We sell teaching and lab equipment to schools, university labs and small workshops, and they keep asking for a syringe pump: a bench unit that pushes liquid out of a syringe at a set rate, and draws it in again, without anyone standing over it. It should be middle-priced, and cost matters. Plan on 300 a year. We're a small laser-cutting and assembly shop. Our laser cuts plastics but not metal, and I won't pay for moulds at that volume.

It has to take ordinary syringes: barrels 6.5 to 50 mm across, finger flanges up to 2.5 mm thick, plunger discs from 9 mm wide and 1.5 to 3 mm thick. Changing one mustn't need tools. I want 140 mm of plunger travel, any speed from 0.01 to 150 mm a minute, 60 N both pushing and pulling, and flow within 1% once it's steady. If the power goes, the plunger stays where it is. If the line blocks, nothing breaks.

Benches are crowded, so keep the pump, without its syringe, within 370 mm long, 120 wide and 170 high, and everything together under 2.5 kg. It lives indoors and gets the odd drip of water or salt solution, so the controls have to sit clear of the drips. People must be able to set it, read it and jog it both ways without a computer, and one switch has to cut everything. They'll also want to plug in a foot pedal, a trigger, two end switches and a serial link. Power is our usual 12 V, 3 A adapter with the 5.5 x 2.1 mm plug. Teachers like to see the works moving, so don't hide them.

**Design reasoning**

## What the plunger asks for

On a 20 mm bore (314 mm²), 60 N makes 0.19 MPa. The speed range gives 3.1 µl to 47 ml a minute. Two cases go beyond the rated thrust. With the power off, the drive must hold by itself. With a blocked line, the motor pushes until it stalls, so the stall force loads the frame.

## Layout: syringe above, screw below

| Choice | Alternative | Why the alternative loses |
|---|---|---|
| Syringe above the screw | Beside it | A 50 mm barrel beside a 100 mm carriage needs 150 mm; 120 is allowed |
| Motor in line | Folded back, with a belt | Saves length that isn't needed (331 of 370 mm) and adds belt and pulleys |
| Screw with 1 mm lead | 8 mm lead | Its lead angle of about 20° lets the plunger drive it back; the slowest speed is only 4 microsteps a minute |
| Hollow aluminium profile as base | Solid steel bar | 80 x 20 x 191 mm of steel weighs 2.4 kg, nearly the whole limit |
| Fixed vees for the barrel | An insert for each size | Loose parts to lose and change |
| Controls in a separate box | On the pump | They would sit near the drips |

## Turning 150 rpm into 60 N

The screw is Tr8 x 1, driven directly by a NEMA 17 stepper. One sixteenth-step moves the carriage 1/3200 mm, so 0.01 mm/min is 32 microsteps a minute.

At an assumed 16% efficiency, 60 N needs 60 x 0.001 / (2π x 0.16) = 0.06 N m. The motor should give about 0.25 N m at 1 A, an estimate to be tested. It then stalls near 250 N. The lead angle is about 2.4°, well under the friction angle, so the screw locks itself.

A flange bearing on the rear plate takes the thrust through two set screws. The screw's front tip passes a 12 mm hole without touching.

The vee lifts a 50 mm barrel's axis 59.7 mm above the screw, so 60 N tilts the carriage with 3.6 N m. Two 8 mm rods with 45 mm long ball bushings take it: 3.6 / 2 / 0.045 = 40 N at each bushing's ends, and somewhat more at the balls, which lie further in.

## Holding any barrel, in both directions

Two plates, 15 mm apart, carry vees sloped at 38°. A bar between them presses the barrel down, drawn by thumb nuts on two M4 studs 61 mm apart. The studs sit in anchors tabbed into both plates.

For dispensing, the finger flange bears on the front plate's rear face. For filling in that seat, only the clamp's friction holds the barrel. With 100 N of clamping, vee and a bare bar would hold 68 N at a friction of 0.3, but 45 N at 0.2. So a rubber strip, 1 mm thick, is stuck under the bar; at an assumed friction of 0.5 it brings the 45 N to 75 N. For a hard draw the flange goes on the plate's front face instead, where the bar leaves it 3 mm. There the barrel lies in the foremost vee only, and flange and plunger have to keep it level. That they can isn't shown: the bar presses behind that vee, so a rest under the barrel may have to be added.

Two keepers clamp the plunger's disc to the carriage. Their thumb nuts draw the ends down past the disc, so its thickness leaves no play. The keepers slide in slots to follow the barrel's axis, which moves from 81.1 to 108.7 mm above the bench. Fully closed they leave 7.2 mm between them, which still catches a 9 mm disc.

## Frame under a blocked line

Dispensing pushes the front plate away from the base. With the largest barrel the push is about 89 mm up and the M5 screws are 10 mm up. At 250 N the plate's section through those holes, 75 x 10 mm, sees 250 x 79 / 1250 = 16 MPa. The thinnest sheet, 9 mm, sees 20 MPa. Hole edges see perhaps twice that, still below acrylic's strength of about 70 MPa, but to be tested.

The rods carry no thrust; they have 0.75 mm of play at each end. They are the dowels: all four fixed plates have 8.1 mm reamed holes for them. Cast sheet varies by 1 mm, so the anchor slots are 11.2 mm high and the rods are cut to suit each lot.

## Pieces and how they are made

At 300 a year nothing is moulded. Flat pieces suit the laser, and clear ones show the works.

| Piece | Material | Process | What it asks of the shape |
|---|---|---|---|
| Base | aluminium 6063-T6 | sawn profile, ends milled and tapped | screws go into the profile's own cores |
| Four fixed plates | acrylic, 10 mm | laser, drilled and reamed in a jig | all holes run straight through |
| Carriage plate | acrylic, 10 mm | laser, then milled | seats, slots and holes from one side |
| Anchors, clamp bar | acrylic, 10 mm | laser, drilled | flat outlines |
| Rod caps | acrylic, 3 mm | laser | flat outlines |
| Keepers | PET, 4 mm | laser | tough, because they bend in use |
| Thumb nuts | steel 11SMnPb30, nickel plated | turned | one design in six places |
| Case, six panels | acrylic, 2 mm | laser | tabs and slots, no bends |
| Main board | FR4 | etched, soldered | sockets along two edges |

Motor, screw, acetal nut, coupling, bearing, rods, bushings, spacers, the clamp bar's rubber strip and standard fasteners are bought.

## The control box

A 104 x 66 mm board carries a two-line display, eight keys and six sockets on one side, and the supplies and plug-in driver on the other. The display is read through the clear lid. The box is drawn key side down and is turned over for use.

The driver, a TMC2209, takes its current limit from the controller over a serial line, and its own trimmer caps it at 1 A. An A4988 has only the trimmer, which can't follow the syringe.

A rocker switch in the 12 V line cuts everything and is the stop. Two phases at 1 A draw at most 24 W from 12 V, and the logic a few watts more, within the adapter's 36 W. One four-core cable joins motor and box, with a plug at each end. Nothing on the carriage is wired.

## Assembly and service

1. Screw the rear plate to the base and slide in the rods.
2. Hang the flange bearing loosely. Slide on the carriage and the front plate, then lock the bushings where the rods hold them.
3. Add the anchors, cradle plate and front caps.
4. Wind in the screw, run the carriage to the rear so that the nut centres the bearing, and tighten the bearing's nuts.
5. Add the motor on its plate. The coupling's four set screws lie in the 20 mm gap between the rear plates, where a straight key reaches them. The bearing's own set screws are tightened last.

The motor plate and cradle plate start 22 mm above the bench, which leaves the base screws open to a key. The driver module pulls out by hand.

## Check against the brief

- **Size:** met. 331 x 100 x 153 mm, with the nuts up on a 50 mm barrel, of 370 x 120 x 170. The control box, 114 x 76 x 45 mm, isn't counted; the buyer must be asked whether it should be.
- **Mass:** met. The budget is 1.74 kg with controller and syringe; a sum piece by piece comes nearer 2 kg, of 2.5 allowed.
- **Travel:** met. There are 143 mm with a 1.8 mm flange and a 2 mm disc, and 141.5 mm with the thickest flange and disc together. The bent keepers also bulge forward, by perhaps 0.5 mm, which leaves about 141 mm there. That sets the base's length: one of 188 mm would leave 138 mm.
- **Speed:** to be tested, above all the slow end.
- **60 N pushing:** met in the rear seat, on the torque estimate, except perhaps on small syringes, which need a lower current limit (see blocked line). In the front seat only friction resists the push, so the barrel can slide until its flange meets the bar. The current limit for that seat leaves only about 15 N in hand (see blocked line).
- **60 N pulling:** met on paper with both keepers on the disc; on the largest barrels, where one keeper holds it, to be tested. The current limit for filling leaves only about 15 N in hand (see blocked line). In the rear seat a bare clamp bar would let a slippery barrel slide at 45 N, and nobody stands by to change seats. The rubber strip under the bar holds it there: at an assumed friction of 0.5, 45 + 100 x (0.5 - 0.2) = 75 N, to be tested wet, and on a 50 mm barrel, where the bar's share of 100 x 0.5 = 50 N bends the studs most. In the front seat a 20 mm bore keeps about 12 mm of travel, 3.8 ml, that it can't expel.
- **Syringe range:** barrels met (the bar stays 1.7 mm above the stud nuts on the smallest, and the studs leave 57 mm for the largest), but on a 50 mm barrel only the lower keeper fits, so the disc is held on one side. Flanges met: the gap behind the bar is 3 mm. Disc widths met: a 9 mm disc is lapped by 0.9 mm above and below. Discs 3 mm thick are to be tested, as they bend the keepers close to yield.
- **Flow within 1%:** to be tested. Taken as a plain cantilever, the front plate bends about 0.5 mm at 60 N, so flow lags after a change of pressure.
- **Power loss:** met by the self-locking screw: even at a friction of 0.1 the friction angle is 5.9°, against a lead angle of 2.4°.
- **Blocked line:** not met yet, and to be tested both ways. When dispensing in the rear seat the frame holds on paper, but the bearing's set screws and small syringes may not stand the 250 N of a stall at 1 A. On a hard draw in the front seat such a stall would bend the keepers for good, so the controller allows only 0.3 A when filling. The stall then falls to about 250 x 0.3 = 75 N. Even a single keeper, 68 mm between its screws and with a section modulus of 35 mm³, then sees 75 x 68 / 4 / 35 = 36 MPa, and PET yields at about 55. Dispensing in the front seat presses the flange on the clamp bar. The vee's friction takes about 25 N of a 250 N stall; on a 22 mm barrel each M4 stud, 19 mm free and with a section modulus of 3 mm³, would then see 225 / 2 x 19 / 3 = 710 MPa and bend for good. So that seat gets only 0.3 A both ways, which makes it (75 - 25) / 2 x 19 / 3 = 160 MPa. On a 50 mm barrel the studs are 51 mm free and see about 430 MPa, or 75 / 2 x 51 / 3 = 640 MPa if the vee grips nothing. Stainless screws of class 70 yield at about 450, so M5 studs of that class, which would see 300 MPa, must replace them before release. They need wider holes, M5 thumb nuts and thin stud nuts, as full M5 nuts would leave the bar only 0.2 mm on the smallest barrel. On a 6.5 mm barrel 250 N would make at least 250 / 33.2 = 7.5 MPa, which can burst it in someone's face. So the user picks the syringe and its seat with the keys, and the controller limits the current for dispensing to suit both; until then it keeps to the lowest limit. The limits have to be tested, small syringes may get less than 60 N, and a wrong pick can still burst one or bend the studs. Both points stay open: the buyer must be asked about the lower thrust, and the box must sense barrel size and seat itself, with sensors that aren't in the model yet.
- **Syringe change without tools:** met. Six thumb nuts hold bar and keepers.
- **Controls, sockets, single switch, adapter:** met. Keys set and jog it; the six sockets serve pedal, trigger, two end switches, serial link and motor; the jack is 5.5 x 2.1 mm. The box stands clear of drips but isn't sealed.
- **Drips on the pump:** not shown. Bushings and flange bearing are of bearing steel, which isn't stainless, and lie lower than the syringe, so salt can rust them. They need stainless versions or a drip guard.
- **Works in view:** met. Screw and rods run uncovered between clear plates.
- **Cost:** not costed. Bought parts, machining and board must be priced for 300 a year before release.

Also unsolved: there is no encoder, so lost steps go unnoticed, and no end switch is fitted, so the carriage can run into its stops. Either both are added, or the buyer has to agree to do without. Full clamping may flatten a thin 20 ml barrel by about 1 mm, an estimate to be tested.

The current limits lie in the controller's own program, not in the model that follows, and must be tested before the pump's release.

design.py (build123d, millimetres) builds the pieces and their assembly, and ends with product, the parts list, where each made piece names the folder of its shop programs. Its other words: bodies: what moves as one, the first standing still; joins: how the copies of a body hold; joints: a tree, each at 0 in the pose drawn; after: joints that move first; holds_by: the pair that keeps a setting, or hand, or load; couples: gears, screws, belts and cables; cables: drawn only; order: each copy with the way it comes from, and how far; show: about six seconds of the product at work; comes_out: pulls right out; in_place: wound, tied or threaded where it sits; yearly: how many are made in a year; spec: the ratings, loads, sizes and flows of such a product; drives: what moves each axis; tools: tool points with their payload. Part 1 of 2:

FILE: design.py
"""Benchtop stepper syringe pump with its controller.

x runs along the lead screw toward the motor, from the front end of the base.
Flat pieces are drawn as they lie on the laser's table.
"""
import math

from build123d import *


# Sheets and holes
PLATE, KEEPER_T, THIN, CASE = 10, 4, 3, 2
PLATE_SCATTER = 1  # cast acrylic is sold within 10% of its thickness
M3_CLEAR, M4_CLEAR, M5_CLEAR = 3.4, 4.5, 5.5
M3_HEAD = 2.4
WAVE_T = 0.5  # wave washers are drawn flat
TAB_PLAY = 0.4
LEAD_IN = 0.4  # at the mouths of seats and threads

# Base: 20 x 80 T-slot profile, series 20, slot 6
SPAN, BASE_W, BASE_H, BASE_CORNER = 191, 80, 20, 1.5
SLOT_PITCH, CORE_D = 20, 4.2
SLOT_HALF = [(3.6, 10), (3.6, 9.5), (3.1, 9.5), (3.1, 8.2), (5.5, 8.2), (5.5, 6.6), (2.8, 3.9)]
VOID_QUARTER = [(6.1, 2.8), (2.7, 6.2), (2.7, 8.2)]
BASE_SCREW_Y, WASHER_T = 30, 1
BASE_TAP_DEPTH = 13

# Frame
AXIS_Z, ROD_Y, ROD_D = 49, 32, 8
ROD_HOLE = 8.1  # reamed: the rods are the dowels of all four plates
ROD_END_PLAY = 0.75  # at each end: the rods bear no thrust, and the play takes up the scatter within a lot of sheet
PLATE_W, PLATE_TOP, HUNG_BOTTOM = 86, 96, 22
TOP_CORNER, FOOT_CORNER = 4, 2
FRONT_GAP, REAR_GAP, SPACER_PITCH, SPACER_AF = 15, 20, 26, 4.7
VEE_Z, VEE_SLOPE, VEE_ROOT, VEE_BLEND = 77, 38, 3, 6
SPARE_D, SPARE_PITCH, SPARE_Z = 4, 26, 83
COUPLING_HOLE = 22
PILOT_HOLE = 22.1  # reamed with the rod holes, so that the motor is centred between the rods
TIP_HOLE = 12  # the lead screw's tip passes the front plate without touching
CAP_W = 12
CRADLE_X = -2 * PLATE - FRONT_GAP
MOTOR_PLATE_X = SPAN + PLATE + REAR_GAP
MOTOR_X = MOTOR_PLATE_X + PLATE
ROD_L = MOTOR_X - CRADLE_X - 2 * ROD_END_PLAY  # ordered cut to suit each lot of sheet, with its gauged thickness as PLATE

# Barrel clamp
STUD_X, STUD_Y, STUD_L, M4_PITCH = -PLATE - FRONT_GAP / 2, 30.5, 80, 0.7
ANCHOR_Z, ANCHOR_W = 70.5, 18
ANCHOR_TAB, ANCHOR_SLOT_H = 10, PLATE + PLATE_SCATTER + TAB_PLAY / 2  # the slot takes the thickest sheet
BAR_W, SMALLEST_BARREL, LARGEST_BARREL = 11, 6.5, 50
BAR_OFF = 1  # the bar lies ahead of its studs, which leaves 3 for a finger flange between it and the front plate
RUBBER_L, RUBBER_W, RUBBER_T = 30, 9, 1  # narrower than the bar, so that it keeps out of the finger flange's room when squeezed
THUMB_D, THUMB_H, THUMB_HEAD, THUMB_EDGE = 13, 8, 3.2, 0.4
THUMB_NECK, THUMB_FOOT_D, THUMB_FOOT, THUMB_DISH_D, THUMB_DISH = 6.5, 8, 1.6, 6, 1
KNURL_PITCH, KNURL_DEPTH = 1, 0.2

# Carriage
STROKE, CARRIAGE_X = 140, 82
CARRIAGE_TOP, LOBE_R, BELLY, LOBE_BLEND = 131, 18, 14.5, 6
KEEPER_Y, SLOT_FROM, SLOT_W = 34, 74, 4.3
SLOT_TO = 126.5
KEEPER_W, KEEPER_OFF, BOW_HALF, BOW_RISE, BOW_BLEND = THUMB_D, 13, 10, 4, 5  # as wide as their thumb nuts, the keepers shut to 7 on a 1 ml plunger
KEEPER_SCREW_L, SMALL_HEAD = 25, (7, 2.6)
WAFER_HEAD = (7, 1.2)  # as low as the thinnest finger flange, so that the keepers' screws stay off the front plate
BUSH_D, BUSH_L, BUSH_FLANGE_D, BUSH_FLANGE, BUSH_PCD, BUSH_SINK = 15, 45, 32, 5, 24, 3.1  # LMF8LUU
WIPER_D, WIPER_SEAT, WIPER_T, WIPER_LIP, BUSH_MOUTH = 13.5, 1.5, 1, 9.5, 12.5
NUT_FLANGE_D, NUT_FLANGE, NUT_BOSS_D, NUT_BOSS, NUT_PCD, NUT_EDGE = 22, 4, 10.2, 10, 16, 0.4  # T8 flange nut, Tr8 x 1
SEAT_PLAY = 0.2

# Drive
SCREW_D, SCREW_ROOT, LEAD, FLANK, SCREW_L, SCREW_X = 8, 6.7, 1, 15, 220, -14  # Tr8 x 1, 30 degree trapezoid
KFL_HOLES, KFL_EAR_D, KFL_FLANGE, KFL_BOSS_D, KFL_BOSS = 37, 11, 4.5, 27, 9.5  # KFL08
KFL_INSERT_D, KFL_RING_D, KFL_RING_TOP, KFL_SET_Z = 22, 12, 13.5, 11.3
COUPLING_D, COUPLING_L, COUPLING_X, COUPLING_SET = 19, 25, SPAN + 7, 4.5  # all four set screws lie in the gap between the rear plates
SET_TURNS, RING_TURNS = (120, 30), (45, 135)  # a straight key reaches each from above, past nuts, spacers and rods
SLIT_FROM, SLIT_PITCH, SLIT_TURNS, SLIT_W = 7.5, 2, 5, 0.4

# Motor: NEMA 17
MOTOR_W, MOTOR_L, MOTOR_CAP, MOTOR_HOLES, PILOT_D, PILOT_H = 42.3, 60, 10, 31, 22, 2
CAP_CHAMFER, STACK_W, STACK_CHAMFER = 4, 42, 5.5
DIMPLES, DIMPLE_PITCH, DIMPLE_D = 19, 2, 0.8  # a row along each face of the stack
SHAFT_D, SHAFT_L, SHAFT_FLAT = 5, 24, 0.5
STACK_L = MOTOR_L - 2 * MOTOR_CAP
ROTOR_D, ROTOR_TEETH, AIR_GAP, POLES, POLE_W, YOKE_R = 26, 50, 0.15, 8, 4, 18
COIL_R, COIL_H, COIL_BUILD, CAP_ROOM_D = 14.6, 2.8, 2.8, 37
BEARING_D, BEARING_RING_D, BEARING_W = 16, 8.5, 5  # size 625
FRONT_BEARING_Z, REAR_BEARING_Z, TIE_SINK = -4, -58, 4.5
LEAD_Z, PH_POLES, PH_PITCH, PH_L, PH_W, PH_H = -54.5, 6, 2, 14, 5, 6  # PH socket

# Syringe: 20 ml, with an off-centre Luer tip
BARREL_D, BORE_D, BARREL_CONE, BARREL_BLEND = 22, 20, 4, 1.5
BARREL_L = 111
FINGER_L, FINGER_W, FINGER_T = 38, 26, 1.8
LUER_OFF, LUER_L, LUER_TIP, LUER_BORE = 5.5, 9, 4, 2
PISTON_X, PISTON_L = -36, 8
DISC_D, DISC_T, VANE_T, VANE_R, NECK_R, WAIST_AT = 25, 2, 1.4, 9.4, 6.5, 82
TICK_ML, TICKS = 0.5, 40
VEE_RISE = 0.5 / math.cos(math.radians(VEE_SLOPE))  # of a barrel's axis, for each mm of its diameter
SYRINGE_Z = VEE_Z + BARREL_D * VEE_RISE
BAR_Z = SYRINGE_Z + BARREL_D / 2 + RUBBER_T
CLAMP_DROP, CLAMP_LIFT = ((d - BARREL_D) * (VEE_RISE + 0.5) for d in (SMALLEST_BARREL, LARGEST_BARREL))
# The barrel lies in both vees, with the clamp bar between them and its flange on the front plate's rear face; the clamp's 100 N hold it
# against a pull of 75 N by friction, most of it on the rubber strip. For a hard draw the flange stands on the plate's front face instead, behind the bar.
BARREL_X = 0
KEEPER_X = CARRIAGE_X - DISC_T - KEEPER_T  # the thumb nuts draw the keepers onto the plunger's disc, whatever its thickness up to 3; they are drawn unbent
PLUNGER_L = CARRIAGE_X - PISTON_X - PISTON_L
FRONT_STOP = max(BARREL_X + FINGER_T + KEEPER_T + DISC_T, M3_HEAD + BUSH_FLANGE)  # the keepers meet the finger flange, or the bushings the spacer screws
REAR_STOP = SPAN - BUSH_L + BUSH_FLANGE  # the bushings meet the rear plate
STOP_GAP = 0.1  # short of each stop; the run between them exceeds STROKE, as thicker flanges and discs take some of it
STROKE_AHEAD, STROKE_BEHIND = CARRIAGE_X - FRONT_STOP - STOP_GAP, REAR_STOP - CARRIAGE_X - STOP_GAP

# Controller, in the board's coordinates: chips above, keys and display below
BOARD_L, BOARD_W, BOARD_T, BOARD_CORNER, BOARD_HOLE = 104, 66, 1.6, 2, 3.2
POST_X, POST_Y, KEY_ROOM, CHIP_ROOM = 48.5, 29.5, 15, 20
CASE_AT, CASE_TURN = (151.5, -145.2, M3_HEAD + CASE + KEY_ROOM), 2
INNER_L, INNER_W, LID_RIM = BOARD_L + 1, BOARD_W + 1, 2.5
WALL_H = KEY_ROOM + BOARD_T + CHIP_ROOM - TAB_PLAY
WALL_Z = (BOARD_T + CHIP_ROOM - KEY_ROOM) / 2
LONG_TAB, LONG_TAB_PITCH, END_TAB, END_TAB_PITCH = 15, 52, 13, 38
KEYS, KEY_PITCH, KEY_Y, KEY_CAP_D, KEY_HOLE = 8, 11.5, 26, 6.4, 7.4
KEY_BODY, KEY_STEM_D, KEY_H, KEY_CAP_Z, KEY_TRAVEL = 3.6, 3.4, 16, 13, 0.25
KEY_W, KEY_COVER, KEY_PEG_D, KEY_PEG_PITCH = 6, 0.3, 1, 4.2
KEY_FLOOR, KEY_COLLAR = 1.2, 1.2
DISPLAY_AT, DISPLAY_LIFT, DISPLAY_WINDOW = (-2, -2.5), 2.5, (64.5, 14.5, 1)
BEZEL_L, BEZEL_W, BEZEL_H, BEZEL_EDGE = 71.2, 24.2, 7, 0.5
BEAD_L, BEAD_W, BEAD_PITCH, RELIEF_L, RELIEF_H, RELIEF_PITCH = 64, 1.2, 20, 22, 1.2, 30
DRIVER_AT, DRIVER_ROWS, STRIP_H, DRIVER_T = (32, -4.5), 12.7, 8.5, 4.1
SINK_W, SINK_H, SINK_FINS, SINK_PITCH, SINK_CUTS = 11, 5, 5, 2.5, 2  # it lies between the driver's rows of pins
JACK_AT, JACK_W, JACK_H, JACK_L, JACK_AXIS = (-38.4, -21.5), 9, 11, 14.4, 6.5
ROCKER_AT, ROCKER_BODY, ROCKER_BEZEL = (-BOARD_L / 2 - 0.2, -4.5), (19, 12.7, 12), (21, 15, 2)  # KCD1, lying on the board with its bezel past the edge
ROCKER_PITCH, ROCKER_LEG_AT, ROCKER_LEG, ROCKER_HOLE = 7, 14.5, (0.8, 1.4), 1.9
POWER_WINDOW = (-10, BOARD_T + JACK_AXIS, 34, 17)  # passes the switch's bezel, and the 10 mm grip of a 5.5 x 2.1 plug
TRIMMER_AT, SERVICE_PITCH, SERVICE_D = (-32.5, -27.5), 9.5, 6.5
INCH_PITCH, XH_PITCH, XH_H, XH_REACH, XH_DEEP, PIN_D = 2.54, 2.5, 6.1, 9.2, 7, 0.64
WIDE_KEY, NARROW_KEY = 4, 1.4
GRIP = 0.04  # by which a plug or pin is wider than its socket
LIMIT_XS, SWITCH_XS, MOTOR_SOCKET_Y, SERIAL_SOCKET_Y = (-3, 12.5), (27.5, 39.5), 6.5, -13.5
CABLE_D, WIRE_D, TIE_AT, TIE_TURN = 5, 1.3, (267, -72, 0), 20

ON_Z = (Align.CENTER, Align.CENTER, Align.MIN)
UNDER_Z = (Align.CENTER, Align.CENTER, Align.MAX)
ON_Y = (Align.CENTER, Align.MIN)
SIDES = (1, -1)


def ring_of(count, d, start=45):
    turns = (math.radians(start + k * 360 / count) for k in range(count))
    return [(d / 2 * math.cos(a), d / 2 * math.sin(a)) for a in turns]


def row_of(count, pitch, y=0):
    return [((k - (count - 1) / 2) * pitch, y) for k in range(count)]


ROD_SPOTS = [(s * ROD_Y, AXIS_Z) for s in SIDES]
SPACER_SPOTS = [(y, z + s * SPACER_PITCH / 2) for y, z in ROD_SPOTS for s in SIDES]
BASE_SPOTS = [(s * BASE_SCREW_Y, BASE_H / 2) for s in SIDES]
KFL_SPOTS = [(0, AXIS_Z + s * KFL_HOLES / 2) for s in SIDES]
MOTOR_CORNERS = ring_of(4, MOTOR_HOLES * math.sqrt(2))
MOTOR_SPOTS = [(y, AXIS_Z + z) for y, z in MOTOR_CORNERS]
BUSH_SPOTS = [(y + u, z + v) for y, z in ROD_SPOTS for u, v in ring_of(4, BUSH_PCD)]
NUT_SPOTS = [(y, AXIS_Z + z) for y, z in ring_of(4, NUT_PCD)]
KEEPER_SPOTS = [(s * KEEPER_Y, SYRINGE_Z + t * KEEPER_OFF) for t in SIDES for s in SIDES]
STUD_SPOTS = row_of(2, 2 * STUD_Y)
POST_SPOTS = [(s * POST_X, t * POST_Y) for s in SIDES for t in SIDES]
KEY_SPOTS = row_of(KEYS, KEY_PITCH, KEY_Y)
KEY_PINS = [(s * 2.25, t * 3.25) for s in SIDES for t in SIDES]
DISPLAY_PINS = [(-32 + k * INCH_PITCH, -15.5) for k in range(16)]
STRIP_PINS = [(0, y) for y, _ in row_of(8, INCH_PITCH)]
STRIP_SPOTS = [(DRIVER_AT[0] + s * DRIVER_ROWS / 2, DRIVER_AT[1]) for s in SIDES]
JACK_PINS = [(0, 0), (-6, 0), (-3, -4.7)]
EDGE_SOCKET_Y, END_SOCKET_X = XH_REACH - BOARD_W / 2, BOARD_L / 2 - XH_REACH
ROCKER_PINS = [(ROCKER_LEG_AT, s * ROCKER_PITCH / 2) for s in SIDES]


def holes(d, spots):
    """Plain through holes in the piece that is being built."""
    with Locations(*spots):
        Hole(d / 2)


def seats(d, spots):
    """Reamed holes in a plate, with a lead-in on its upper face."""
    with Locations(*[(x, y, PLATE) for x, y in spots]):
        CounterSinkHole(d / 2, d / 2 + LEAD_IN, counter_sink_angle=90)


def knurl(d):
    """The grooves of a straight knurl round a head of that diameter."""
    with BuildSketch() as grooves:
        with PolarLocations(d / 2, round(math.pi * d / KNURL_PITCH)):
            RegularPolygon(KNURL_DEPTH, 4)
    return grooves.sketch


# ---------------------------------------------------------------- frame

def base_section():
    slot = SLOT_HALF + [(-x, y) for x, y in reversed(SLOT_HALF)]
    half_void = VOID_QUARTER + [(-x, y) for x, y in reversed(VOID_QUARTER)]
    with BuildSketch() as section:
        RectangleRounded(BASE_W, BASE_H, BASE_CORNER)
        with GridLocations(SLOT_PITCH, 0, 4, 1):
            Circle(CORE_D / 2, mode=Mode.SUBTRACT)
            for turn in (0, 180):
                Polygon(*reversed(slot), rotation=turn, align=None, mode=Mode.SUBTRACT)
        for side in SIDES:
            with Locations((side * BASE_SCREW_Y, 0)):
                Polygon(*reversed(slot), rotation=-90 * side, align=None, mode=Mode.SUBTRACT)
        with GridLocations(SLOT_PITCH, 0, 3, 1):
            Polygon(*half_void, *[(-x, -y) for x, y in half_void], align=None, mode=Mode.SUBTRACT)
    return section.sketch


def make_base():
    section = base_section()
    with BuildPart() as base:
        extrude(section, SPAN)
        for end in (Plane.XY.reverse(), Plane.XY.offset(SPAN)):
            with Locations(end), Locations(*row_of(2, 2 * BASE_SCREW_Y)):
                CounterSinkHole(5 / 2, 5 / 2 + LEAD_IN, BASE_TAP_DEPTH, 90)  # M5
    return base.part


def plate_outline(bottom, notched):
    """The outline of a fixed plate; the two at the front have the barrel's vee and slots for the stud anchors."""
    half, mouth = PLATE_W / 2, (PLATE_TOP - VEE_Z) / math.tan(math.radians(VEE_SLOPE))
    vee = [(mouth, PLATE_TOP), (0, VEE_Z), (-mouth, PLATE_TOP)] if notched else []
    with BuildSketch() as outline:
        Polygon((-half, bottom), (half, bottom), (half, PLATE_TOP), *vee, (-half, PLATE_TOP), align=None)
        fillet(outline.vertices().group_by(Axis.Y)[0], FOOT_CORNER)
        fillet([v for v in outline.vertices().group_by(Axis.Y)[-1] if abs(v.X) > half - 1], TOP_CORNER)
        if notched:
            fillet([v for v in outline.vertices() if abs(abs(v.X) - mouth) < 0.01], VEE_BLEND)
            fillet([v for v in outline.vertices() if abs(v.X) < 0.01], VEE_ROOT)
            with Locations(*[(y, ANCHOR_Z + PLATE - ANCHOR_SLOT_H) for y, _ in STUD_SPOTS]):  # the clamp pulls the anchors up
                Rectangle(ANCHOR_TAB + TAB_PLAY, ANCHOR_SLOT_H, align=ON_Y, mode=Mode.SUBTRACT)
    return outline.sketch


def make_front_plate():
    """Its whole thickness backs the syringe's finger flange, which bears on either face beside the vee."""
    outline = plate_outline(0, notched=True)
    with BuildPart() as plate:
        extrude(outline, PLATE)
        seats(ROD_HOLE, ROD_SPOTS)
        holes(M3_CLEAR, SPACER_SPOTS)
        holes(M5_CLEAR, BASE_SPOTS)
        holes(TIP_HOLE, [(0, AXIS_Z)])
    return plate.part


def make_cradle_plate():
    outline = plate_outline(HUNG_BOTTOM, notched=True)
    with BuildPart() as plate:
        extrude(outline, PLATE)
        seats(ROD_HOLE, ROD_SPOTS)
        holes(M3_CLEAR, SPACER_SPOTS)
    return plate.part


def make_rear_plate():
    outline = plate_outline(0, notched=False)
    with BuildPart() as plate:
        extrude(outline, PLATE)
        seats(ROD_HOLE, ROD_SPOTS)
        holes(M3_CLEAR, SPACER_SPOTS)
        holes(M5_CLEAR, BASE_SPOTS)
        holes(COUPLING_HOLE, [(0, AXIS_Z)])
        holes(M4_CLEAR, KFL_SPOTS)  # KFL08 flange bearing
        holes(SPARE_D, row_of(2, SPARE_PITCH, SPARE_Z))
    return plate.part


def make_motor_plate():
    outline = plate_outline(HUNG_BOTTOM, notched=False)
    with BuildPart() as plate:
        extrude(outline, PLATE)
        seats(ROD_HOLE, ROD_SPOTS)
        holes(M3_CLEAR, SPACER_SPOTS + MOTOR_SPOTS)
        seats(PILOT_HOLE, [(0, AXIS_Z)])  # NEMA 17 pilot and bolt square
        holes(SPARE_D, row_of(2, SPARE_PITCH, SPARE_Z))
    return plate.part


def make_rod_cap():
    with BuildPart() as cap:
        with BuildSketch():
            SlotCenterToCenter(SPACER_PITCH, CAP_W, rotation=90)
        extrude(amount=THIN)
        holes(M3_CLEAR, [(0, s * SPACER_PITCH / 2) for s in SIDES])
    return cap.part


def make_guide_rod():
    with BuildPart() as rod:
        Cylinder(ROD_D / 2, ROD_L, align=ON_Z)
        chamfer(rod.edges().filter_by(GeomType.CIRCLE), 0.5)
    return rod.part


def make_spacer(length):
    with BuildPart() as spacer:
        with BuildSketch():
            RegularPolygon(SPACER_AF / 2, 6, major_radius=False, rotation=30)
            Circle(3 / 2, mode=Mode.SUBTRACT)
        extrude(amount=length)
    return spacer.part


# ---------------------------------------------------------------- barrel clamp

def make_stud_anchor():
    with BuildPart() as anchor:
        with BuildSketch():
            Rectangle(FRONT_GAP - TAB_PLAY, ANCHOR_W)
            Rectangle(FRONT_GAP + 2 * (PLATE - PLATE_SCATTER) - TAB_PLAY, ANCHOR_TAB)
        extrude(amount=PLATE)
        holes(M4_CLEAR, [(0, 0)])
    return anchor.part


def make_clamp_bar():
    with BuildPart() as bar:
        with BuildSketch(), Locations((0, BAR_OFF)):
            SlotCenterToCenter(2 * STUD_Y, BAR_W)
        extrude(amount=PLATE)
        holes(M4_CLEAR, STUD_SPOTS)
    return bar.part


def make_rubber_strip():
    with BuildPart() as strip:
        Box(RUBBER_W, RUBBER_L, RUBBER_T, align=ON_Z)
    return strip.part


def make_thumb_nut():
    grooves = knurl(THUMB_D)
    with BuildPart() as nut:
        Cylinder(THUMB_FOOT_D / 2, THUMB_FOOT, align=ON_Z)
        Cylinder(THUMB_NECK / 2, THUMB_H, align=ON_Z)
        with Locations((0, 0, THUMB_H)):
            Cylinder(THUMB_D / 2, THUMB_HEAD, align=UNDER_Z)
        chamfer(nut.edges().filter_by(GeomType.CIRCLE).group_by(SortBy.RADIUS)[-1], THUMB_EDGE)
        with Locations((0, 0, THUMB_H)):
            CounterBoreHole(4 / 2, THUMB_DISH_D / 2, THUMB_DISH)  # M4
        chamfer(nut.edges().group_by(Axis.Z)[0].sort_by(SortBy.RADIUS)[0], LEAD_IN)
        extrude(grooves, THUMB_H, mode=Mode.SUBTRACT)
    return nut.part


# ---------------------------------------------------------------- carriage

def make_carriage_plate():
    with BuildPart() as plate:
        with BuildSketch() as outline:
            with Locations((0, AXIS_Z)):
                Rectangle(PLATE_W, CARRIAGE_TOP - AXIS_Z, align=ON_Y)
                Rectangle(2 * ROD_Y, 2 * BELLY)
            with Locations(*ROD_SPOTS):
                Circle(LOBE_R)
            fillet(outline.vertices().group_by(Axis.Y)[-1], TOP_CORNER)
            waist = AXIS_Z + math.sqrt(LOBE_R**2 - (PLATE_W / 2 - ROD_Y) ** 2)
            fillet([v for v in outline.vertices() if min(abs(v.Y - waist), abs(v.Y - AXIS_Z + BELLY)) < 0.01], LOBE_BLEND)
            with Locations(*row_of(2, 2 * KEEPER_Y, (SLOT_FROM + SLOT_TO) / 2)):
                SlotCenterToCenter(SLOT_TO - SLOT_FROM, SLOT_W, rotation=90, mode=Mode.SUBTRACT)
        extrude(amount=PLATE)
        holes(BUSH_D + SEAT_PLAY, ROD_SPOTS)  # LMF8LUU bushings
        holes(NUT_BOSS_D + SEAT_PLAY, [(0, AXIS_Z)])
        holes(M3_CLEAR, BUSH_SPOTS + NUT_SPOTS)
    return plate.part


def make_keeper():
    """A bar whose bow clears the plunger's vanes and laps over the rim of its disc."""
    def bowed(y, way):
        return [(way * KEEPER_Y, y), (way * BOW_HALF, y), (0, y + BOW_RISE), (-way * BOW_HALF, y), (-way * KEEPER_Y, y)]

    with BuildPart() as keeper:
        with BuildSketch() as outline:
            Polygon(*bowed(-KEEPER_W / 2, -1), *bowed(KEEPER_W / 2, 1), align=None)
            fillet([v for v in outline.vertices() if abs(v.X) < KEEPER_Y - 1], BOW_BLEND)
            with Locations(*row_of(2, 2 * KEEPER_Y)):
                Circle(KEEPER_W / 2)
        extrude(amount=KEEPER_T)
        holes(M4_CLEAR, row_of(2, 2 * KEEPER_Y))
    return keeper.part


def make_drive_nut():
    with BuildPart() as nut:
        Cylinder(NUT_FLANGE_D / 2, NUT_FLANGE, align=UNDER_Z)
        Cylinder(NUT_BOSS_D / 2, NUT_BOSS, align=ON_Z)
        ends = nut.edges().filter_by(GeomType.CIRCLE).group_by(Axis.Z)
        chamfer(ends[0] + ends[-1], NUT_EDGE)
        holes(SCREW_D, [(0, 0)])  # Tr8 x 1
        chamfer(nut.edges().filter_by(GeomType.CIRCLE).group_by(SortBy.RADIUS)[0], LEAD_IN)
        holes(M3_CLEAR, ring_of(4, NUT_PCD))
    return nut.part


def make_bushing():
    with BuildPart() as bushing:
        Cylinder(BUSH_FLANGE_D / 2, BUSH_FLANGE, align=ON_Z)
        Cylinder(BUSH_D / 2, BUSH_L, align=ON_Z)
        ends = bushing.edges().filter_by(GeomType.CIRCLE).group_by(Axis.Z)
        chamfer(ends[0] + ends[-1], 0.5)
        holes(ROD_D + 0.04, [(0, 0)])
        with Locations((0, 0, 0), (0, 0, BUSH_L)):
            Cylinder(BUSH_MOUTH / 2, 2 * WIPER_SEAT, mode=Mode.SUBTRACT)
        with Locations((0, 0, WIPER_SEAT - WIPER_T), (0, 0, BUSH_L - WIPER_SEAT)):
            Cylinder(WIPER_D / 2, WIPER_T, align=ON_Z, mode=Mode.SUBTRACT)  # the wipers lie in these grooves
        with Locations(Plane.XY.reverse()), PolarLocations(BUSH_PCD / 2, 4, 45):
            CounterBoreHole(M3_CLEAR / 2, 6 / 2, BUSH_SINK)
    return bushing.part


def make_bushing_wiper():
    with BuildPart() as wiper:
        Cylinder(WIPER_D / 2, WIPER_T, align=ON_Z)
        with Locations((0, 0, WIPER_T)):
            CounterSinkHole((ROD_D + 0.04) / 2, WIPER_LIP / 2, counter_sink_angle=90)
    return wiper.part


# ---------------------------------------------------------------- drive

def helical_cut(corners, pitch):
    """One right-handed turn of a groove whose section has these (radius, height) corners."""
    section = Face(Wire.make_polygon([(r, 0, z) for r, z in corners]))
    return Solid.sweep(section, Edge.make_helix(pitch, pitch, corners[0][0]), is_frenet=True)


def make_lead_screw():
    crest, root = SCREW_D / 2 + 0.05, SCREW_ROOT / 2
    mouth, floor = (LEAD / 4 + (r - SCREW_D / 2 + LEAD / 4) * math.tan(math.radians(FLANK)) for r in (crest, root))
    groove = helical_cut([(crest, -mouth), (crest, mouth), (root, floor), (root, -floor)], LEAD)
    with BuildPart() as turn:
        Cylinder(SCREW_D / 2, LEAD, align=ON_Z)
        with Locations(*[(0, 0, k * LEAD) for k in (-1, 0, 1)]):
            add(groove, mode=Mode.SUBTRACT)
    start, end = turn.faces().filter_by(GeomType.PLANE).sort_by(Axis.Z)
    flanks = turn.faces().filter_by(GeomType.PLANE, reverse=True)
    thread = [Pos(0, 0, k * LEAD) * face for k in range(SCREW_L // LEAD) for face in flanks]
    with BuildPart() as screw:
        add(Solid(Shell([start, *thread, Pos(0, 0, SCREW_L - LEAD) * end])), clean=False)
    return screw.part


def radial(z, turn, r=0):
    """A place at height z and radius r whose own z points outward."""
    return Rot(0, 0, turn) * Location((r, 0, z), (0, 90, 0))


COUPLING_SETS = (COUPLING_SET, COUPLING_L - COUPLING_SET)


def make_coupling():
    inner, outer = SCREW_D / 2, COUPLING_D / 2 + 0.5
    slit = helical_cut([(outer, -SLIT_W / 2), (outer, SLIT_W / 2), (inner, SLIT_W / 2), (inner, -SLIT_W / 2)], SLIT_PITCH)
    with BuildPart() as coupling:
        Cylinder(COUPLING_D / 2, COUPLING_L, align=ON_Z)
        chamfer(coupling.edges().filter_by(GeomType.CIRCLE), 0.5)
        holes(SHAFT_D, [(0, 0)])
        Cylinder(SCREW_D / 2, COUPLING_L / 2, align=ON_Z, mode=Mode.SUBTRACT)
        with Locations((0, 0, COUPLING_L / 2)):
            Cylinder(inner + 0.5, SLIT_PITCH * SLIT_TURNS + 1, mode=Mode.SUBTRACT)  # relief under the slit
        with Locations(*[radial(z, turn) for z in COUPLING_SETS for turn in SET_TURNS]):
            Cylinder(4 / 2, COUPLING_D, align=ON_Z, mode=Mode.SUBTRACT)  # M4
        for k in range(SLIT_TURNS):
            add(Location((0, 0, SLIT_FROM + k * SLIT_PITCH), (0, 0, -90)) * slit, mode=Mode.SUBTRACT)
    return coupling.part


def make_bearing_housing():
    ears = [(0, s * KFL_HOLES / 2) for s in SIDES]
    boss_r, ear_r = KFL_BOSS_D / 2, KFL_EAR_D / 2
    lean = math.asin((boss_r - ear_r) / (KFL_HOLES / 2))
    flank = [(boss_r * math.cos(lean), boss_r * math.sin(lean)), (ear_r * math.cos(lean), KFL_HOLES / 2 + ear_r * math.sin(lean))]
    half = flank + [(-x, y) for x, y in reversed(flank)]
    with BuildPart() as housing:
        with BuildSketch():
            Polygon(*half, *[(-x, -y) for x, y in half], align=None)
            with Locations(*ears):
                Circle(ear_r)
        extrude(amount=KFL_FLANGE)
        Cylinder(boss_r, KFL_BOSS, align=ON_Z)
        fillet(housing.edges().group_by(Axis.Z)[-1], 1)
        holes(KFL_INSERT_D, [(0, 0)])
        holes(4.8, ears)
    return housing.part


def make_bearing_insert():
    with BuildPart() as insert:
        with Locations((0, 0, 1)):
            Cylinder(KFL_INSERT_D / 2, KFL_BOSS - 1.5, align=ON_Z)
        with Locations((0, 0, KFL_BOSS)):
            Cylinder(KFL_INSERT_D / 2 - 1.5, 1.2, align=UNDER_Z, mode=Mode.SUBTRACT)
        holes(KFL_RING_D + 0.1, [(0, 0)])
    return insert.part


def make_bearing_ring():
    with BuildPart() as ring:
        with Locations((0, 0, 1)):
            Cylinder(KFL_RING_D / 2, KFL_RING_TOP - 1, align=ON_Z)
        holes(SCREW_D, [(0, 0)])
        with Locations(*[radial(KFL_SET_Z, turn) for turn in RING_TURNS]):
            Cylinder(3 / 2, KFL_RING_D, align=ON_Z, mode=Mode.SUBTRACT)  # M3
    return ring.part


# ---------------------------------------------------------------- motor: front face at z = 0, shaft along +z

def motor_square(width, corner):
    with BuildSketch() as square:
        Rectangle(width, width)
        chamfer(square.vertices(), corner)
        fillet(square.vertices(), 2)
    return square.sketch


def make_motor_front_cap():
    square = motor_square(MOTOR_W, CAP_CHAMFER)
    with BuildPart() as cap:
        extrude(square, -MOTOR_CAP)
        Cylinder(PILOT_D / 2, PILOT_H, align=ON_Z)
        chamfer(cap.edges().group_by(Axis.Z)[-1], LEAD_IN)
        with Locations((0, 0, FRONT_BEARING_Z)):
            Cylinder(CAP_ROOM_D / 2, MOTOR_CAP, align=UNDER_Z, mode=Mode.SUBTRACT)
            Cylinder(BEARING_D / 2, BEARING_W, align=ON_Z, mode=Mode.SUBTRACT)
        holes(BEARING_RING_D + 1, [(0, 0)])
        holes(3, MOTOR_CORNERS)  # M3
    return cap.part


def make_motor_stator():
    square, bore = motor_square(STACK_W, STACK_CHAMFER), ROTOR_D / 2 + AIR_GAP
    with BuildPart() as stator:
        with BuildSketch(Plane.XY.offset(-MOTOR_CAP)):
            add(square)
            RegularPolygon(YOKE_R, POLES, major_radius=False, rotation=180 / POLES, mode=Mode.SUBTRACT)
            with PolarLocations(YOKE_R - 2, POLES):
                Rectangle(6, POLE_W)
            Circle(COIL_R - 0.2)
            Circle(bore, mode=Mode.SUBTRACT)
            with PolarLocations(bore, POLES, 180 / POLES):
                Rectangle(4, 1.6, mode=Mode.SUBTRACT)  # gaps between the pole shoes
        extrude(amount=-STACK_L)
        holes(3.2, MOTOR_CORNERS)
        with Locations(*[radial(z - MOTOR_L / 2, turn, STACK_W / 2) for z, _ in row_of(DIMPLES, DIMPLE_PITCH) for turn in range(0, 360, 90)]):
            Cylinder(DIMPLE_D / 2, DIMPLE_D / 2, mode=Mode.SUBTRACT)
    return stator.part


def make_motor_coil():
    with BuildPart() as coil:
        with BuildSketch():
            RectangleRounded(STACK_L + 2 * COIL_BUILD, POLE_W + 2 * COIL_BUILD, COIL_BUILD)
            Rectangle(STACK_L, POLE_W, mode=Mode.SUBTRACT)
        extrude(amount=COIL_H)
    return coil.part


def make_motor_rear_cap():
    square = motor_square(MOTOR_W, CAP_CHAMFER)
    with BuildPart() as cap:
        with BuildSketch(Plane.XY.offset(-MOTOR_L)):
            add(square)
        extrude(amount=MOTOR_CAP)
        with BuildSketch(Plane.XY.offset(LEAD_Z - 0.5)):
            Circle(CAP_ROOM_D / 2)
            Circle(BEARING_D / 2 + 1.5, mode=Mode.SUBTRACT)
        extrude(amount=MOTOR_CAP, mode=Mode.SUBTRACT)
        with Locations((0, 0, REAR_BEARING_Z + BEARING_W)):
            Cylinder(CAP_ROOM_D / 2, MOTOR_CAP, align=ON_Z, mode=Mode.SUBTRACT)
            Cylinder(BEARING_D / 2, BEARING_W + 0.5, align=UNDER_Z, mode=Mode.SUBTRACT)
        with Locations((0, -MOTOR_W / 2, LEAD_Z)):
            Box(PH_L, 10, 1, mode=Mode.SUBTRACT)  # way out for the connection board
        holes(BEARING_RING_D + 1, [(0, 0)])
        with Locations(Plane.XY.offset(-MOTOR_L).reverse()), Locations(*MOTOR_CORNERS):
            CounterBoreHole(3.2 / 2, 6 / 2, TIE_SINK)
    return cap.part


def make_motor_rotor():
    """Two toothed halves, half a tooth apart, round a disc magnet."""
    half = STACK_L / 2 - 1.5
    with BuildPart() as rotor:
        with Locations((0, 0, REAR_BEARING_Z)):
            Cylinder(SHAFT_D / 2, SHAFT_L - REAR_BEARING_Z, align=ON_Z)
        chamfer(rotor.edges().group_by(Axis.Z)[-1], 0.4)
        with Locations((0, SHAFT_D - SHAFT_FLAT, SHAFT_L)):
            Box(SHAFT_D, SHAFT_D, 15, align=UNDER_Z, mode=Mode.SUBTRACT)
        with Locations((0, 0, FRONT_BEARING_Z)):
            Cylinder(7 / 2, FRONT_BEARING_Z - REAR_BEARING_Z - BEARING_W, align=UNDER_Z)
        with Locations((0, 0, -MOTOR_L / 2)):
            Cylinder(ROTOR_D / 2 - 1.5, STACK_L)
        for z, start in ((-MOTOR_CAP - half, 0), (MOTOR_CAP - MOTOR_L, 180 / ROTOR_TEETH)):
            with BuildSketch(Plane.XY.offset(z)):
                Circle(ROTOR_D / 2)
                with PolarLocations(ROTOR_D / 2, ROTOR_TEETH, start):
                    Rectangle(1.6, 0.9, mode=Mode.SUBTRACT)
            extrude(amount=half)
    return rotor.part


def make_ring(bore, outside, width):
    with BuildPart() as ring:
        Cylinder(outside / 2, width, align=ON_Z)
        holes(bore, [(0, 0)])
    return ring.part


def make_motor_board():
    """The arc that the coils end on, with its tongue for the socket."""
    with BuildPart() as board:
        with BuildSketch(Plane.XY.offset(LEAD_Z - 0.5)):
            Circle(CAP_ROOM_D / 2 - 0.3)
            Circle(ROTOR_D / 2, mode=Mode.SUBTRACT)
            with Locations((0, -4)):
                Rectangle(MOTOR_W, MOTOR_W, align=ON_Y, mode=Mode.SUBTRACT)
            with Locations((0, -MOTOR_W / 2)):
                Rectangle(PH_L, 6, align=ON_Y)
        extrude(amount=1)
    return board.part


def make_motor_socket():
    with BuildPart() as socket:
        Box(PH_L, PH_W, PH_H, align=ON_Z)
        with Locations((0, 0, 1.5)):
            Box(PH_L - 1.2, PH_W - 1.2, PH_H, align=ON_Z, mode=Mode.SUBTRACT)
            with Locations((0, PH_W / 2)):
                Box(WIDE_KEY, 2, PH_H, align=ON_Z, mode=Mode.SUBTRACT)  # keyway
    return socket.part


def make_plug(length, width, depth, poles, pitch, keys):
    """A crimp housing with its keys (x, width); the wires leave at the top."""
    with BuildPart() as plug:
        Box(length + GRIP, width, depth, align=ON_Z)
        for x, key_w in keys:
            with Locations((x, width / 2)):
                Box(key_w - 0.2, 1.2, depth, align=ON_Z)
        with Locations(*[(x, 0, depth) for x, _ in row_of(poles, pitch)]):
            Box(1.5, 1.8, 3, align=UNDER_Z, mode=Mode.SUBTRACT)
    return plug.part


# ---------------------------------------------------------------- syringe

def make_syringe_barrel():
    """z runs from the finger flange toward the tip."""
    wall, end = (BARREL_D - BORE_D) / 2, BARREL_L + BARREL_CONE
    tick_pitch = TICK_ML * 1000 / (math.pi * BORE_D**2 / 4)
    with BuildPart() as ticks:
        for k in range(TICKS + 1):
            arc = 55 if k % 10 == 0 else 40 if k % 5 == 0 else 28
            with BuildSketch(Plane(origin=(0, 0, BARREL_L - wall - k * tick_pitch), x_dir=(0.26, 0.97, 0), z_dir=(0.97, -0.26, 0))) as mark:
                with Locations((BARREL_D / 2, 0)):
                    Rectangle(0.4, 0.3)
            revolve(mark.sketch, Axis.Z, arc)
    with BuildPart() as barrel:
        with BuildSketch(Plane.XZ) as outside:
            Polygon((0, 0), (BARREL_D / 2, 0), (BARREL_D / 2, BARREL_L), (0, end), align=None)
            fillet(outside.vertices().sort_by(Axis.Y)[-2], BARREL_BLEND)
        revolve(axis=Axis.Z)
        with BuildSketch():
            Ellipse(FINGER_L / 2, FINGER_W / 2)
        extrude(amount=-FINGER_T)
        with Locations((0, -LUER_OFF, BARREL_L)):
            Cylinder(6.5 / 2, BARREL_CONE + 2, align=ON_Z)
        with Locations((0, -LUER_OFF, end + 2)):
            Cone((LUER_TIP + 0.06 * LUER_L) / 2, LUER_TIP / 2, LUER_L, align=ON_Z)  # Luer taper, 6%
        with BuildSketch(Plane.XZ):
            Polygon((0, -FINGER_T), (BORE_D / 2, -FINGER_T), (BORE_D / 2, BARREL_L - wall / 2), (0, end - wall), align=None)
        revolve(axis=Axis.Z, mode=Mode.SUBTRACT)
        chamfer(barrel.edges().group_by(Axis.Z)[0].filter_by(GeomType.CIRCLE), 2 * LEAD_IN)
        with Locations((0, -LUER_OFF, BARREL_L - 2)):
            Cylinder(LUER_BORE / 2, 2 * LUER_L, align=ON_Z, mode=Mode.SUBTRACT)
        add(ticks.part, mode=Mode.SUBTRACT)
    return barrel.part


def make_syringe_plunger():
    """z runs from the thumb disc toward the piston."""
    edge = [(NECK_R, 0), (NECK_R, 11), (VANE_R, 30), (VANE_R, WAIST_AT), (NECK_R, WAIST_AT + 1.5), (NECK_R, WAIST_AT + 8), (VANE_R, WAIST_AT + 10), (VANE_R, PLUNGER_L)]
    with BuildPart() as plunger:
        Cylinder(DISC_D / 2, DISC_T, align=ON_Z)
        for plane in (Plane.XZ, Plane.YZ):
            with BuildSketch(plane) as vane:
                Polygon(*edge, *[(-r, z) for r, z in reversed(edge)], align=None)
                fillet(vane.vertices().filter_by_position(Axis.Y, WAIST_AT - 1, WAIST_AT + 1), 3)
            extrude(amount=VANE_T / 2, both=True)
        with Locations((0, 0, PLUNGER_L)):
            Cylinder(VANE_R + 0.2, DISC_T, align=UNDER_Z)
            Cylinder(5, 3, align=ON_Z)
        with Locations((0, 0, PLUNGER_L + 3)):
            Cylinder(6.5, 2, align=ON_Z)  # button inside the piston
    return plunger.part


def make_syringe_piston():
    lip, waist = BORE_D / 2, BORE_D / 2 - 0.8
    outside = [(waist, 0), (lip, 0.5), (lip, 1.3), (waist, 2), (waist, 3), (lip, 3.6), (lip, 4.4), (waist, 5), (waist, 6), (lip, 6.7), (lip, PISTON_L), (0, PISTON_L + BARREL_CONE - 0.6)]
    with BuildPart() as piston:
        with BuildSketch(Plane.XZ):
            Polygon(*outside, (0, 5), (6.5, 5), (6.5, 3), (5, 3), (5, 0), align=None)
        revolve(axis=Axis.Z)
    return piston.part


# ---------------------------------------------------------------- controller case

def case_cover():
    """The walls lie against the inner sides of the slots; the play is outside them."""
    with BuildSketch() as cover:
        RectangleRounded(INNER_L + 2 * (CASE + LID_RIM), INNER_W + 2 * (CASE + LID_RIM), 2)
        with GridLocations(LONG_TAB_PITCH, INNER_W + CASE + TAB_PLAY, 2, 2):
            Rectangle(LONG_TAB + TAB_PLAY, CASE + TAB_PLAY, mode=Mode.SUBTRACT)
        with GridLocations(INNER_L + CASE + TAB_PLAY, END_TAB_PITCH, 2, 2):
            Rectangle(CASE + TAB_PLAY, END_TAB + TAB_PLAY, mode=Mode.SUBTRACT)
        with Locations(*POST_SPOTS):
            Circle(M3_CLEAR / 2, mode=Mode.SUBTRACT)
    return cover.sketch


def make_case_lid():
    cover = case_cover()
    with BuildPart() as lid:
        extrude(cover, CASE)
        holes(KEY_HOLE, KEY_SPOTS)
    return lid.part


def make_case_floor():
    cover = case_cover()
    with BuildPart() as floor:
        extrude(cover, CASE)
        holes(SERVICE_D, [(TRIMMER_AT[0] + k * SERVICE_PITCH, TRIMMER_AT[1]) for k in (0, 1)])  # the first reaches the contrast trimmer
    return floor.part


def case_wall(length, tab, tab_pitch, windows=()):
    """A wall with two tabs above and below; y is the height over the board's underside. Windows: x, y, width, height."""
    with BuildPart() as wall:
        with BuildSketch():
            with Locations((0, WALL_Z)):
                Rectangle(length, WALL_H)
                with GridLocations(tab_pitch, 0, 2, 1):
                    Rectangle(tab, WALL_H + 2 * CASE)
            for x, y, width, height in windows:
                with Locations((x, y)):
                    RectangleRounded(width, height, 0.3, mode=Mode.SUBTRACT)
        extrude(amount=CASE)
    return wall.part


def xh_width(poles):
    return (poles - 1) * XH_PITCH + 4.9


def xh_keys(poles):
    """The keyways as (x, width): one over each outer pole, which run together on two poles."""
    return [(x, NARROW_KEY) for x, _ in row_of(2, (poles - 1) * XH_PITCH)] if poles > 2 else [(0, WIDE_KEY)]


def socket_window(first, first_poles, last, last_poles):
    start, end = first - xh_width(first_poles) / 2 - 1, last + xh_width(last_poles) / 2 + 1
    return (start + end) / 2, -XH_H / 2, end - start, XH_H + 2


def make_key_wall():
    return case_wall(INNER_L + 2 * CASE, LONG_TAB, LONG_TAB_PITCH)


def make_socket_wall():
    return case_wall(INNER_L + 2 * CASE, LONG_TAB, LONG_TAB_PITCH, [socket_window(LIMIT_XS[0], 3, SWITCH_XS[1], 2)])


def make_motor_wall():
    return case_wall(INNER_W - TAB_PLAY, END_TAB, END_TAB_PITCH, [socket_window(SERIAL_SOCKET_Y, 4, MOTOR_SOCKET_Y, 4)])


def make_power_wall():
    return case_wall(INNER_W - TAB_PLAY, END_TAB, END_TAB_PITCH, [POWER_WINDOW])


def make_stud_standoff():
    with BuildPart() as standoff:
        with BuildSketch():
            RegularPolygon(SPACER_AF / 2, 6, major_radius=False, rotation=30)
        extrude(amount=CHIP_ROOM)
        Cylinder(3 / 2, 6, align=UNDER_Z)
        with Locations((0, 0, CHIP_ROOM)):
            Hole(3 / 2, 8)
    return standoff.part


# ---------------------------------------------------------------- board and the larger parts on it

def below(x, y, turn=0):
    """A place on the key side of the board."""
    return Location((x, y, 0), (0, 0, turn)) * Rot(180, 0, 0)


def above(x, y):
    return Pos(x, y, BOARD_T)


KEY_PLACES = [below(x, y) for x, y in KEY_SPOTS]
DISPLAY_PLACE, JACK_PLACE, ROCKER_PLACE = below(*DISPLAY_AT), above(*JACK_AT), above(*ROCKER_AT)
STRIP_PLACES = [above(x, y) for x, y in STRIP_SPOTS]

SOCKET_PLACES = {
    2: [below(x, EDGE_SOCKET_Y) for x in SWITCH_XS],
    3: [below(x, EDGE_SOCKET_Y) for x in LIMIT_XS],
    4: [below(END_SOCKET_X, y, 90) for y in (MOTOR_SOCKET_Y, SERIAL_SOCKET_Y)],
}


def pins_of(places, pins):
    return [tuple((place * Pos(x, y)).position)[:2] for place in places for x, y in pins]


def make_main_board():
    with BuildPart() as board:
        with BuildSketch():
            RectangleRounded(BOARD_L, BOARD_W, BOARD_CORNER)
        extrude(amount=BOARD_T)
        holes(BOARD_HOLE, POST_SPOTS)
        holes(1.1, pins_of(KEY_PLACES, KEY_PINS))
        holes(1, pins_of([Pos(*DISPLAY_AT)], DISPLAY_PINS) + pins_of(STRIP_PLACES, STRIP_PINS))
        holes(0.95, [spot for poles, places in SOCKET_PLACES.items() for spot in pins_of(places, row_of(poles, XH_PITCH))])
        holes(1.6, pins_of([JACK_PLACE], JACK_PINS))
        holes(ROCKER_HOLE, pins_of([ROCKER_PLACE], ROCKER_PINS))
    return board.part


def solder_pins(spots, d=PIN_D):
    with Locations(*spots):
        Cylinder(d / 2, BOARD_T + 0.8, align=UNDER_Z)


def make_key():
    with BuildPart() as key:
        Box(KEY_W, KEY_W, KEY_BODY - KEY_COVER, align=ON_Z)
        with Locations((0, 0, KEY_FLOOR)):
            Cylinder(KEY_STEM_D / 2 + 0.7, KEY_COLLAR + KEY_TRAVEL, align=ON_Z, mode=Mode.SUBTRACT)
            Cylinder(KEY_STEM_D / 2 + 0.05, KEY_BODY, align=ON_Z, mode=Mode.SUBTRACT)
        with Locations((0, 0, KEY_BODY - KEY_COVER)), GridLocations(KEY_PEG_PITCH, KEY_PEG_PITCH, 2, 2):
            Cylinder(KEY_PEG_D / 2, KEY_COVER + 0.4, align=ON_Z)  # the staked pegs of its cover
        with Locations(*KEY_PINS):
            Box(0.7, 0.7, 2, align=ON_Z)
        solder_pins(KEY_PINS)
    return key.part


def make_key_cover():
    with BuildPart() as cover:
        Box(KEY_W, KEY_W, KEY_COVER, align=UNDER_Z)
        holes(KEY_STEM_D + 0.1, [(0, 0)])
        with GridLocations(KEY_PEG_PITCH, KEY_PEG_PITCH, 2, 2):
            Hole(KEY_PEG_D / 2)
    return cover.part


def make_key_stem():
    foot = KEY_FLOOR + KEY_TRAVEL
    with BuildPart() as stem:
        with Locations((0, 0, foot)):
            Cylinder(KEY_STEM_D / 2 + 0.6, KEY_COLLAR, align=ON_Z)
            Cylinder(KEY_STEM_D / 2, KEY_H - foot, align=ON_Z)
    return stem.part


def make_key_cap():
    with BuildPart() as cap:
        Cylinder(KEY_CAP_D / 2, 6, align=ON_Z)
        fillet(cap.edges().group_by(Axis.Z)[-1], 1)
        Cylinder(KEY_HOLE / 2 + 0.4, 1.2, align=ON_Z)  # this collar keeps it behind the lid
        Cylinder((KEY_STEM_D - GRIP) / 2, KEY_H - KEY_CAP_Z, align=ON_Z, mode=Mode.SUBTRACT)
    return cap.part


def make_display_board():
    """A 1602 module: 80 x 36, holes on 75 x 31, on its 16-pin header."""
    pins = [(x, -y) for x, y in DISPLAY_PINS]
    with BuildPart() as board:
        with Locations((0, 0, DISPLAY_LIFT)):
            Box(80, 36, BOARD_T, align=ON_Z)
        with GridLocations(75, 31, 2, 2):
            Hole(2.9 / 2)
        with Locations(((pins[0][0] + pins[-1][0]) / 2, pins[0][1])):
            Box(16 * INCH_PITCH, INCH_PITCH, DISPLAY_LIFT, align=ON_Z)
        solder_pins(pins)
        with Locations(*[(x, y, DISPLAY_LIFT + BOARD_T) for x, y in pins]):
            Cone(0.9, PIN_D / 2, 1.2, align=ON_Z)  # the header's solder joints
    return board.part


def make_display_bezel():
    with BuildPart() as bezel:
        Box(BEZEL_L, BEZEL_W, BEZEL_H, align=ON_Z)
        fillet(bezel.edges().group_by(Axis.Z)[-1], BEZEL_EDGE)
        with BuildSketch():
            RectangleRounded(*DISPLAY_WINDOW)
        extrude(amount=BEZEL_H, mode=Mode.SUBTRACT)
        with BuildSketch(Plane.XY.offset(BEZEL_H)), GridLocations(0, BEAD_PITCH, 1, 2):
            SlotOverall(BEAD_L, BEAD_W)  # stiffening beads
        extrude(amount=-BEZEL_EDGE, mode=Mode.SUBTRACT)
        with GridLocations(RELIEF_PITCH, BEZEL_W, 2, 2):
            Box(RELIEF_L, 2 * BEZEL_EDGE, RELIEF_H, align=ON_Z, mode=Mode.SUBTRACT)  # between its feet
    return bezel.part


def make_display_glass():
    with BuildPart() as glass:
        with BuildSketch():
            RectangleRounded(*DISPLAY_WINDOW)
        extrude(amount=BEZEL_H - BEZEL_EDGE)
    return glass.part


def make_display_backlight():
    """The end of the light guide, which stands out of the bezel."""
    with BuildPart() as backlight:
        with BuildSketch(), Locations((BEZEL_L / 2, 0)):
            Trapezoid(16, 3.6, 55, rotation=-90, align=ON_Y)
        extrude(amount=3)
    return backlight.part


def make_socket(poles):
    """A side-entry XH socket that opens toward +y."""
    width, pins = xh_width(poles), row_of(poles, XH_PITCH)
    with BuildPart() as socket:
        with Locations((0, XH_REACH - XH_DEEP / 2)):
            Box(width, XH_DEEP, XH_H, align=ON_Z)
        with Locations((0, XH_REACH, XH_H / 2)):
            Box(width - 1.6, 2 * (XH_DEEP - 1.5), XH_H - 1.6, mode=Mode.SUBTRACT)
            for x, key_w in xh_keys(poles):
                with Locations((x, 0)):
                    Box(key_w, 2 * (XH_DEEP - 1.5), XH_H, align=ON_Z, mode=Mode.SUBTRACT)
        with Locations(*pins):
            Box(PIN_D, PIN_D, XH_H / 2, align=ON_Z)
        with Locations(*[(x, 1.2, XH_H / 2) for x, _ in pins]):
            Box(PIN_D, 3, PIN_D)
        solder_pins(pins)
    return socket.part


def make_power_jack():
    with BuildPart() as jack:
        with Locations((0.7 - JACK_L / 2, 0)):
            Box(JACK_L, JACK_W, JACK_H, align=ON_Z)
        with Locations(Location((0.7 - JACK_L, 0, JACK_AXIS), (0, 90, 0))):
            Cylinder(6.3 / 2, 9, align=ON_Z, mode=Mode.SUBTRACT)
            with Locations((0, 0, 1)):
                Cylinder(2 / 2, 9, align=ON_Z)
        with Locations(JACK_PINS[2]):
            Box(2.5, 1.2, 4, align=ON_Z)
        solder_pins(JACK_PINS, 1.2)
    return jack.part


def make_rocker_switch():
    """It faces -x; its two legs leave the back and bend down into the board."""
    (width, height, depth), (bezel_w, bezel_h, bezel_t), (leg_t, leg_w) = ROCKER_BODY, ROCKER_BEZEL, ROCKER_LEG
    with BuildPart() as rocker:
        with Locations((depth / 2, 0, height / 2)):
            Box(depth, width, height)
        with Locations((-bezel_t / 2, 0, height / 2)):
            Box(bezel_t, bezel_w, bezel_h)
        chamfer(rocker.faces().sort_by(Axis.X)[0].edges(), 0.6)
        with BuildSketch(Plane.XY.offset(height / 2)):
            Polygon((-bezel_t, -8.3), (-bezel_t, 8.3), (-5.1, 8.3), (-3.1, 0), (-3.1, -8.3), align=None)
        extrude(amount=5, both=True)
        with Locations(*[(x + leg_t / 2, y, height / 2) for x, y in ROCKER_PINS]):
            Box(ROCKER_LEG_AT - depth + leg_t, leg_w, leg_t, align=(Align.MAX, Align.CENTER, Align.MAX))
            Box(leg_t, leg_w, height / 2 + BOARD_T + 0.8, align=(Align.MAX, Align.CENTER, Align.MAX))
    return rocker.part


def make_driver_socket():
    with BuildPart() as strip:
        Box(INCH_PITCH, 8 * INCH_PITCH, STRIP_H, align=ON_Z)
        with Locations(*[(x, y, STRIP_H) for x, y in STRIP_PINS]):
            Box(PIN_D - GRIP, PIN_D, 6, align=UNDER_Z, mode=Mode.SUBTRACT)
        solder_pins(STRIP_PINS)
    return strip.part


def make_driver_module():
    with BuildPart() as module:
        with Locations((0, 0, DRIVER_T)):
            Box(DRIVER_ROWS + INCH_PITCH, 8 * INCH_PITCH, BOARD_T, align=UNDER_Z)
            Box(5, 5, BOARD_T + 0.9, align=UNDER_Z)  # the chip hangs below its board, which passes the heat up
            with Locations((-2, -8)):
                Cylinder(1.5, 1.2, align=ON_Z)  # current trimmer
        with GridLocations(DRIVER_ROWS, 0, 2, 1):
            Box(INCH_PITCH, 8 * INCH_PITCH, DRIVER_T - BOARD_T, align=ON_Z)
            with Locations(*[(x, y, DRIVER_T + 0.7) for x, y in STRIP_PINS]):
                Box(PIN_D, PIN_D, DRIVER_T + 6.2, align=UNDER_Z)
    return module.part


def make_heat_sink():
    with BuildPart() as sink:
        Box(SINK_W, SINK_W, 1.5, align=ON_Z)
        with GridLocations(0, SINK_PITCH, 1, SINK_FINS):
            Box(SINK_W, 1, SINK_H, align=ON_Z)
        with Locations((0, 0, 1.5)), GridLocations((SINK_W + 1) / (SINK_CUTS + 1), 0, SINK_CUTS, 1):
            Box(1, SINK_W, SINK_H, align=ON_Z, mode=Mode.SUBTRACT)
    return sink.part


def make_cable_tie():
    with BuildPart() as tie:
        with BuildSketch(Plane.YZ):
            with Locations((0, 0)):
                RectangleRounded(3 * CABLE_D + 3, 2 * CABLE_D + 3, 3, align=ON_Y)
            with Locations((0, 1)):
                RectangleRounded(3 * CABLE_D + 1, 2 * CABLE_D + 1, 2, align=ON_Y, mode=Mode.SUBTRACT)
        extrude(amount=1.5, both=True)
    return tie.part


# ---------------------------------------------------------------- standard fasteners

def make_pan_screw(d, length, head=None):
    head_d, head_h = head or {3: (5.6, M3_HEAD), 4: (8, 3.1)}[d]
    with BuildPart() as screw:
        Cylinder(head_d / 2, head_h, align=ON_Z)
        fillet(screw.edges().group_by(Axis.Z)[-1], 0.55 * head_h)
        Cylinder(d / 2, length, align=UNDER_Z)
        chamfer(screw.edges().group_by(Axis.Z)[0], 0.12 * d)
        with Locations((0, 0, head_h)):
            for turn in (0, 90):
                Box(d, d / 4, 0.6 * head_h, rotation=(0, 0, turn), align=UNDER_Z, mode=Mode.SUBTRACT)
    return screw.part


def make_base_screw():
    grooves = knurl(8.5)
    with BuildPart() as screw:
        Cylinder(8.5 / 2, 5, align=ON_Z)
        chamfer(screw.edges().group_by(Axis.Z)[-1], 0.4)
        extrude(Pos(0, 0, 1) * grooves, 4, mode=Mode.SUBTRACT)
        Cylinder(5 / 2, 20, align=UNDER_Z)
        with BuildSketch(Plane.XY.offset(5)):
            RegularPolygon(4 / 2, 6, major_radius=False)
        extrude(amount=-2.7, mode=Mode.SUBTRACT)
    return screw.part


def make_set_screw(d):
    with BuildPart() as screw:
        Cylinder(d / 2, d, align=UNDER_Z)
        chamfer(screw.edges().group_by(Axis.Z)[0], 0.12 * d)
        with BuildSketch():
            RegularPolygon(d / 4, 6, major_radius=False)
        extrude(amount=-0.4 * d, mode=Mode.SUBTRACT)
    return screw.part


def make_nut(d, flats, height, collar=0):
    with BuildPart() as nut:
        with BuildSketch():
            RegularPolygon(flats / 2, 6, major_radius=False)
        extrude(amount=height)
        if collar:
            Cylinder(flats / 2 - 0.15, height + collar, align=ON_Z)
            fillet(nut.edges().group_by(Axis.Z)[-1], 0.5)
        holes(d, [(0, 0)])
    return nut.part


# ---------------------------------------------------------------- places

def along(x, y=0, z=0, way=1):
    """A place whose own z points along x (way 1) or against it (-1), and whose own y points up."""
    return Location(Plane(origin=(x, y, z), x_dir=(0, way, 0), z_dir=(way, 0, 0)))


MOTOR = along(MOTOR_X, 0, AXIS_Z, -1)
BEARING = along(SPAN, 0, AXIS_Z, -1)
COUPLING = along(COUPLING_X, 0, AXIS_Z)
MOTOR_SOCKET = MOTOR * Location((0, -MOTOR_W / 2, LEAD_Z), (90, 0, 0))
CONTROLLER = Location(CASE_AT, (0, 0, CASE_TURN))
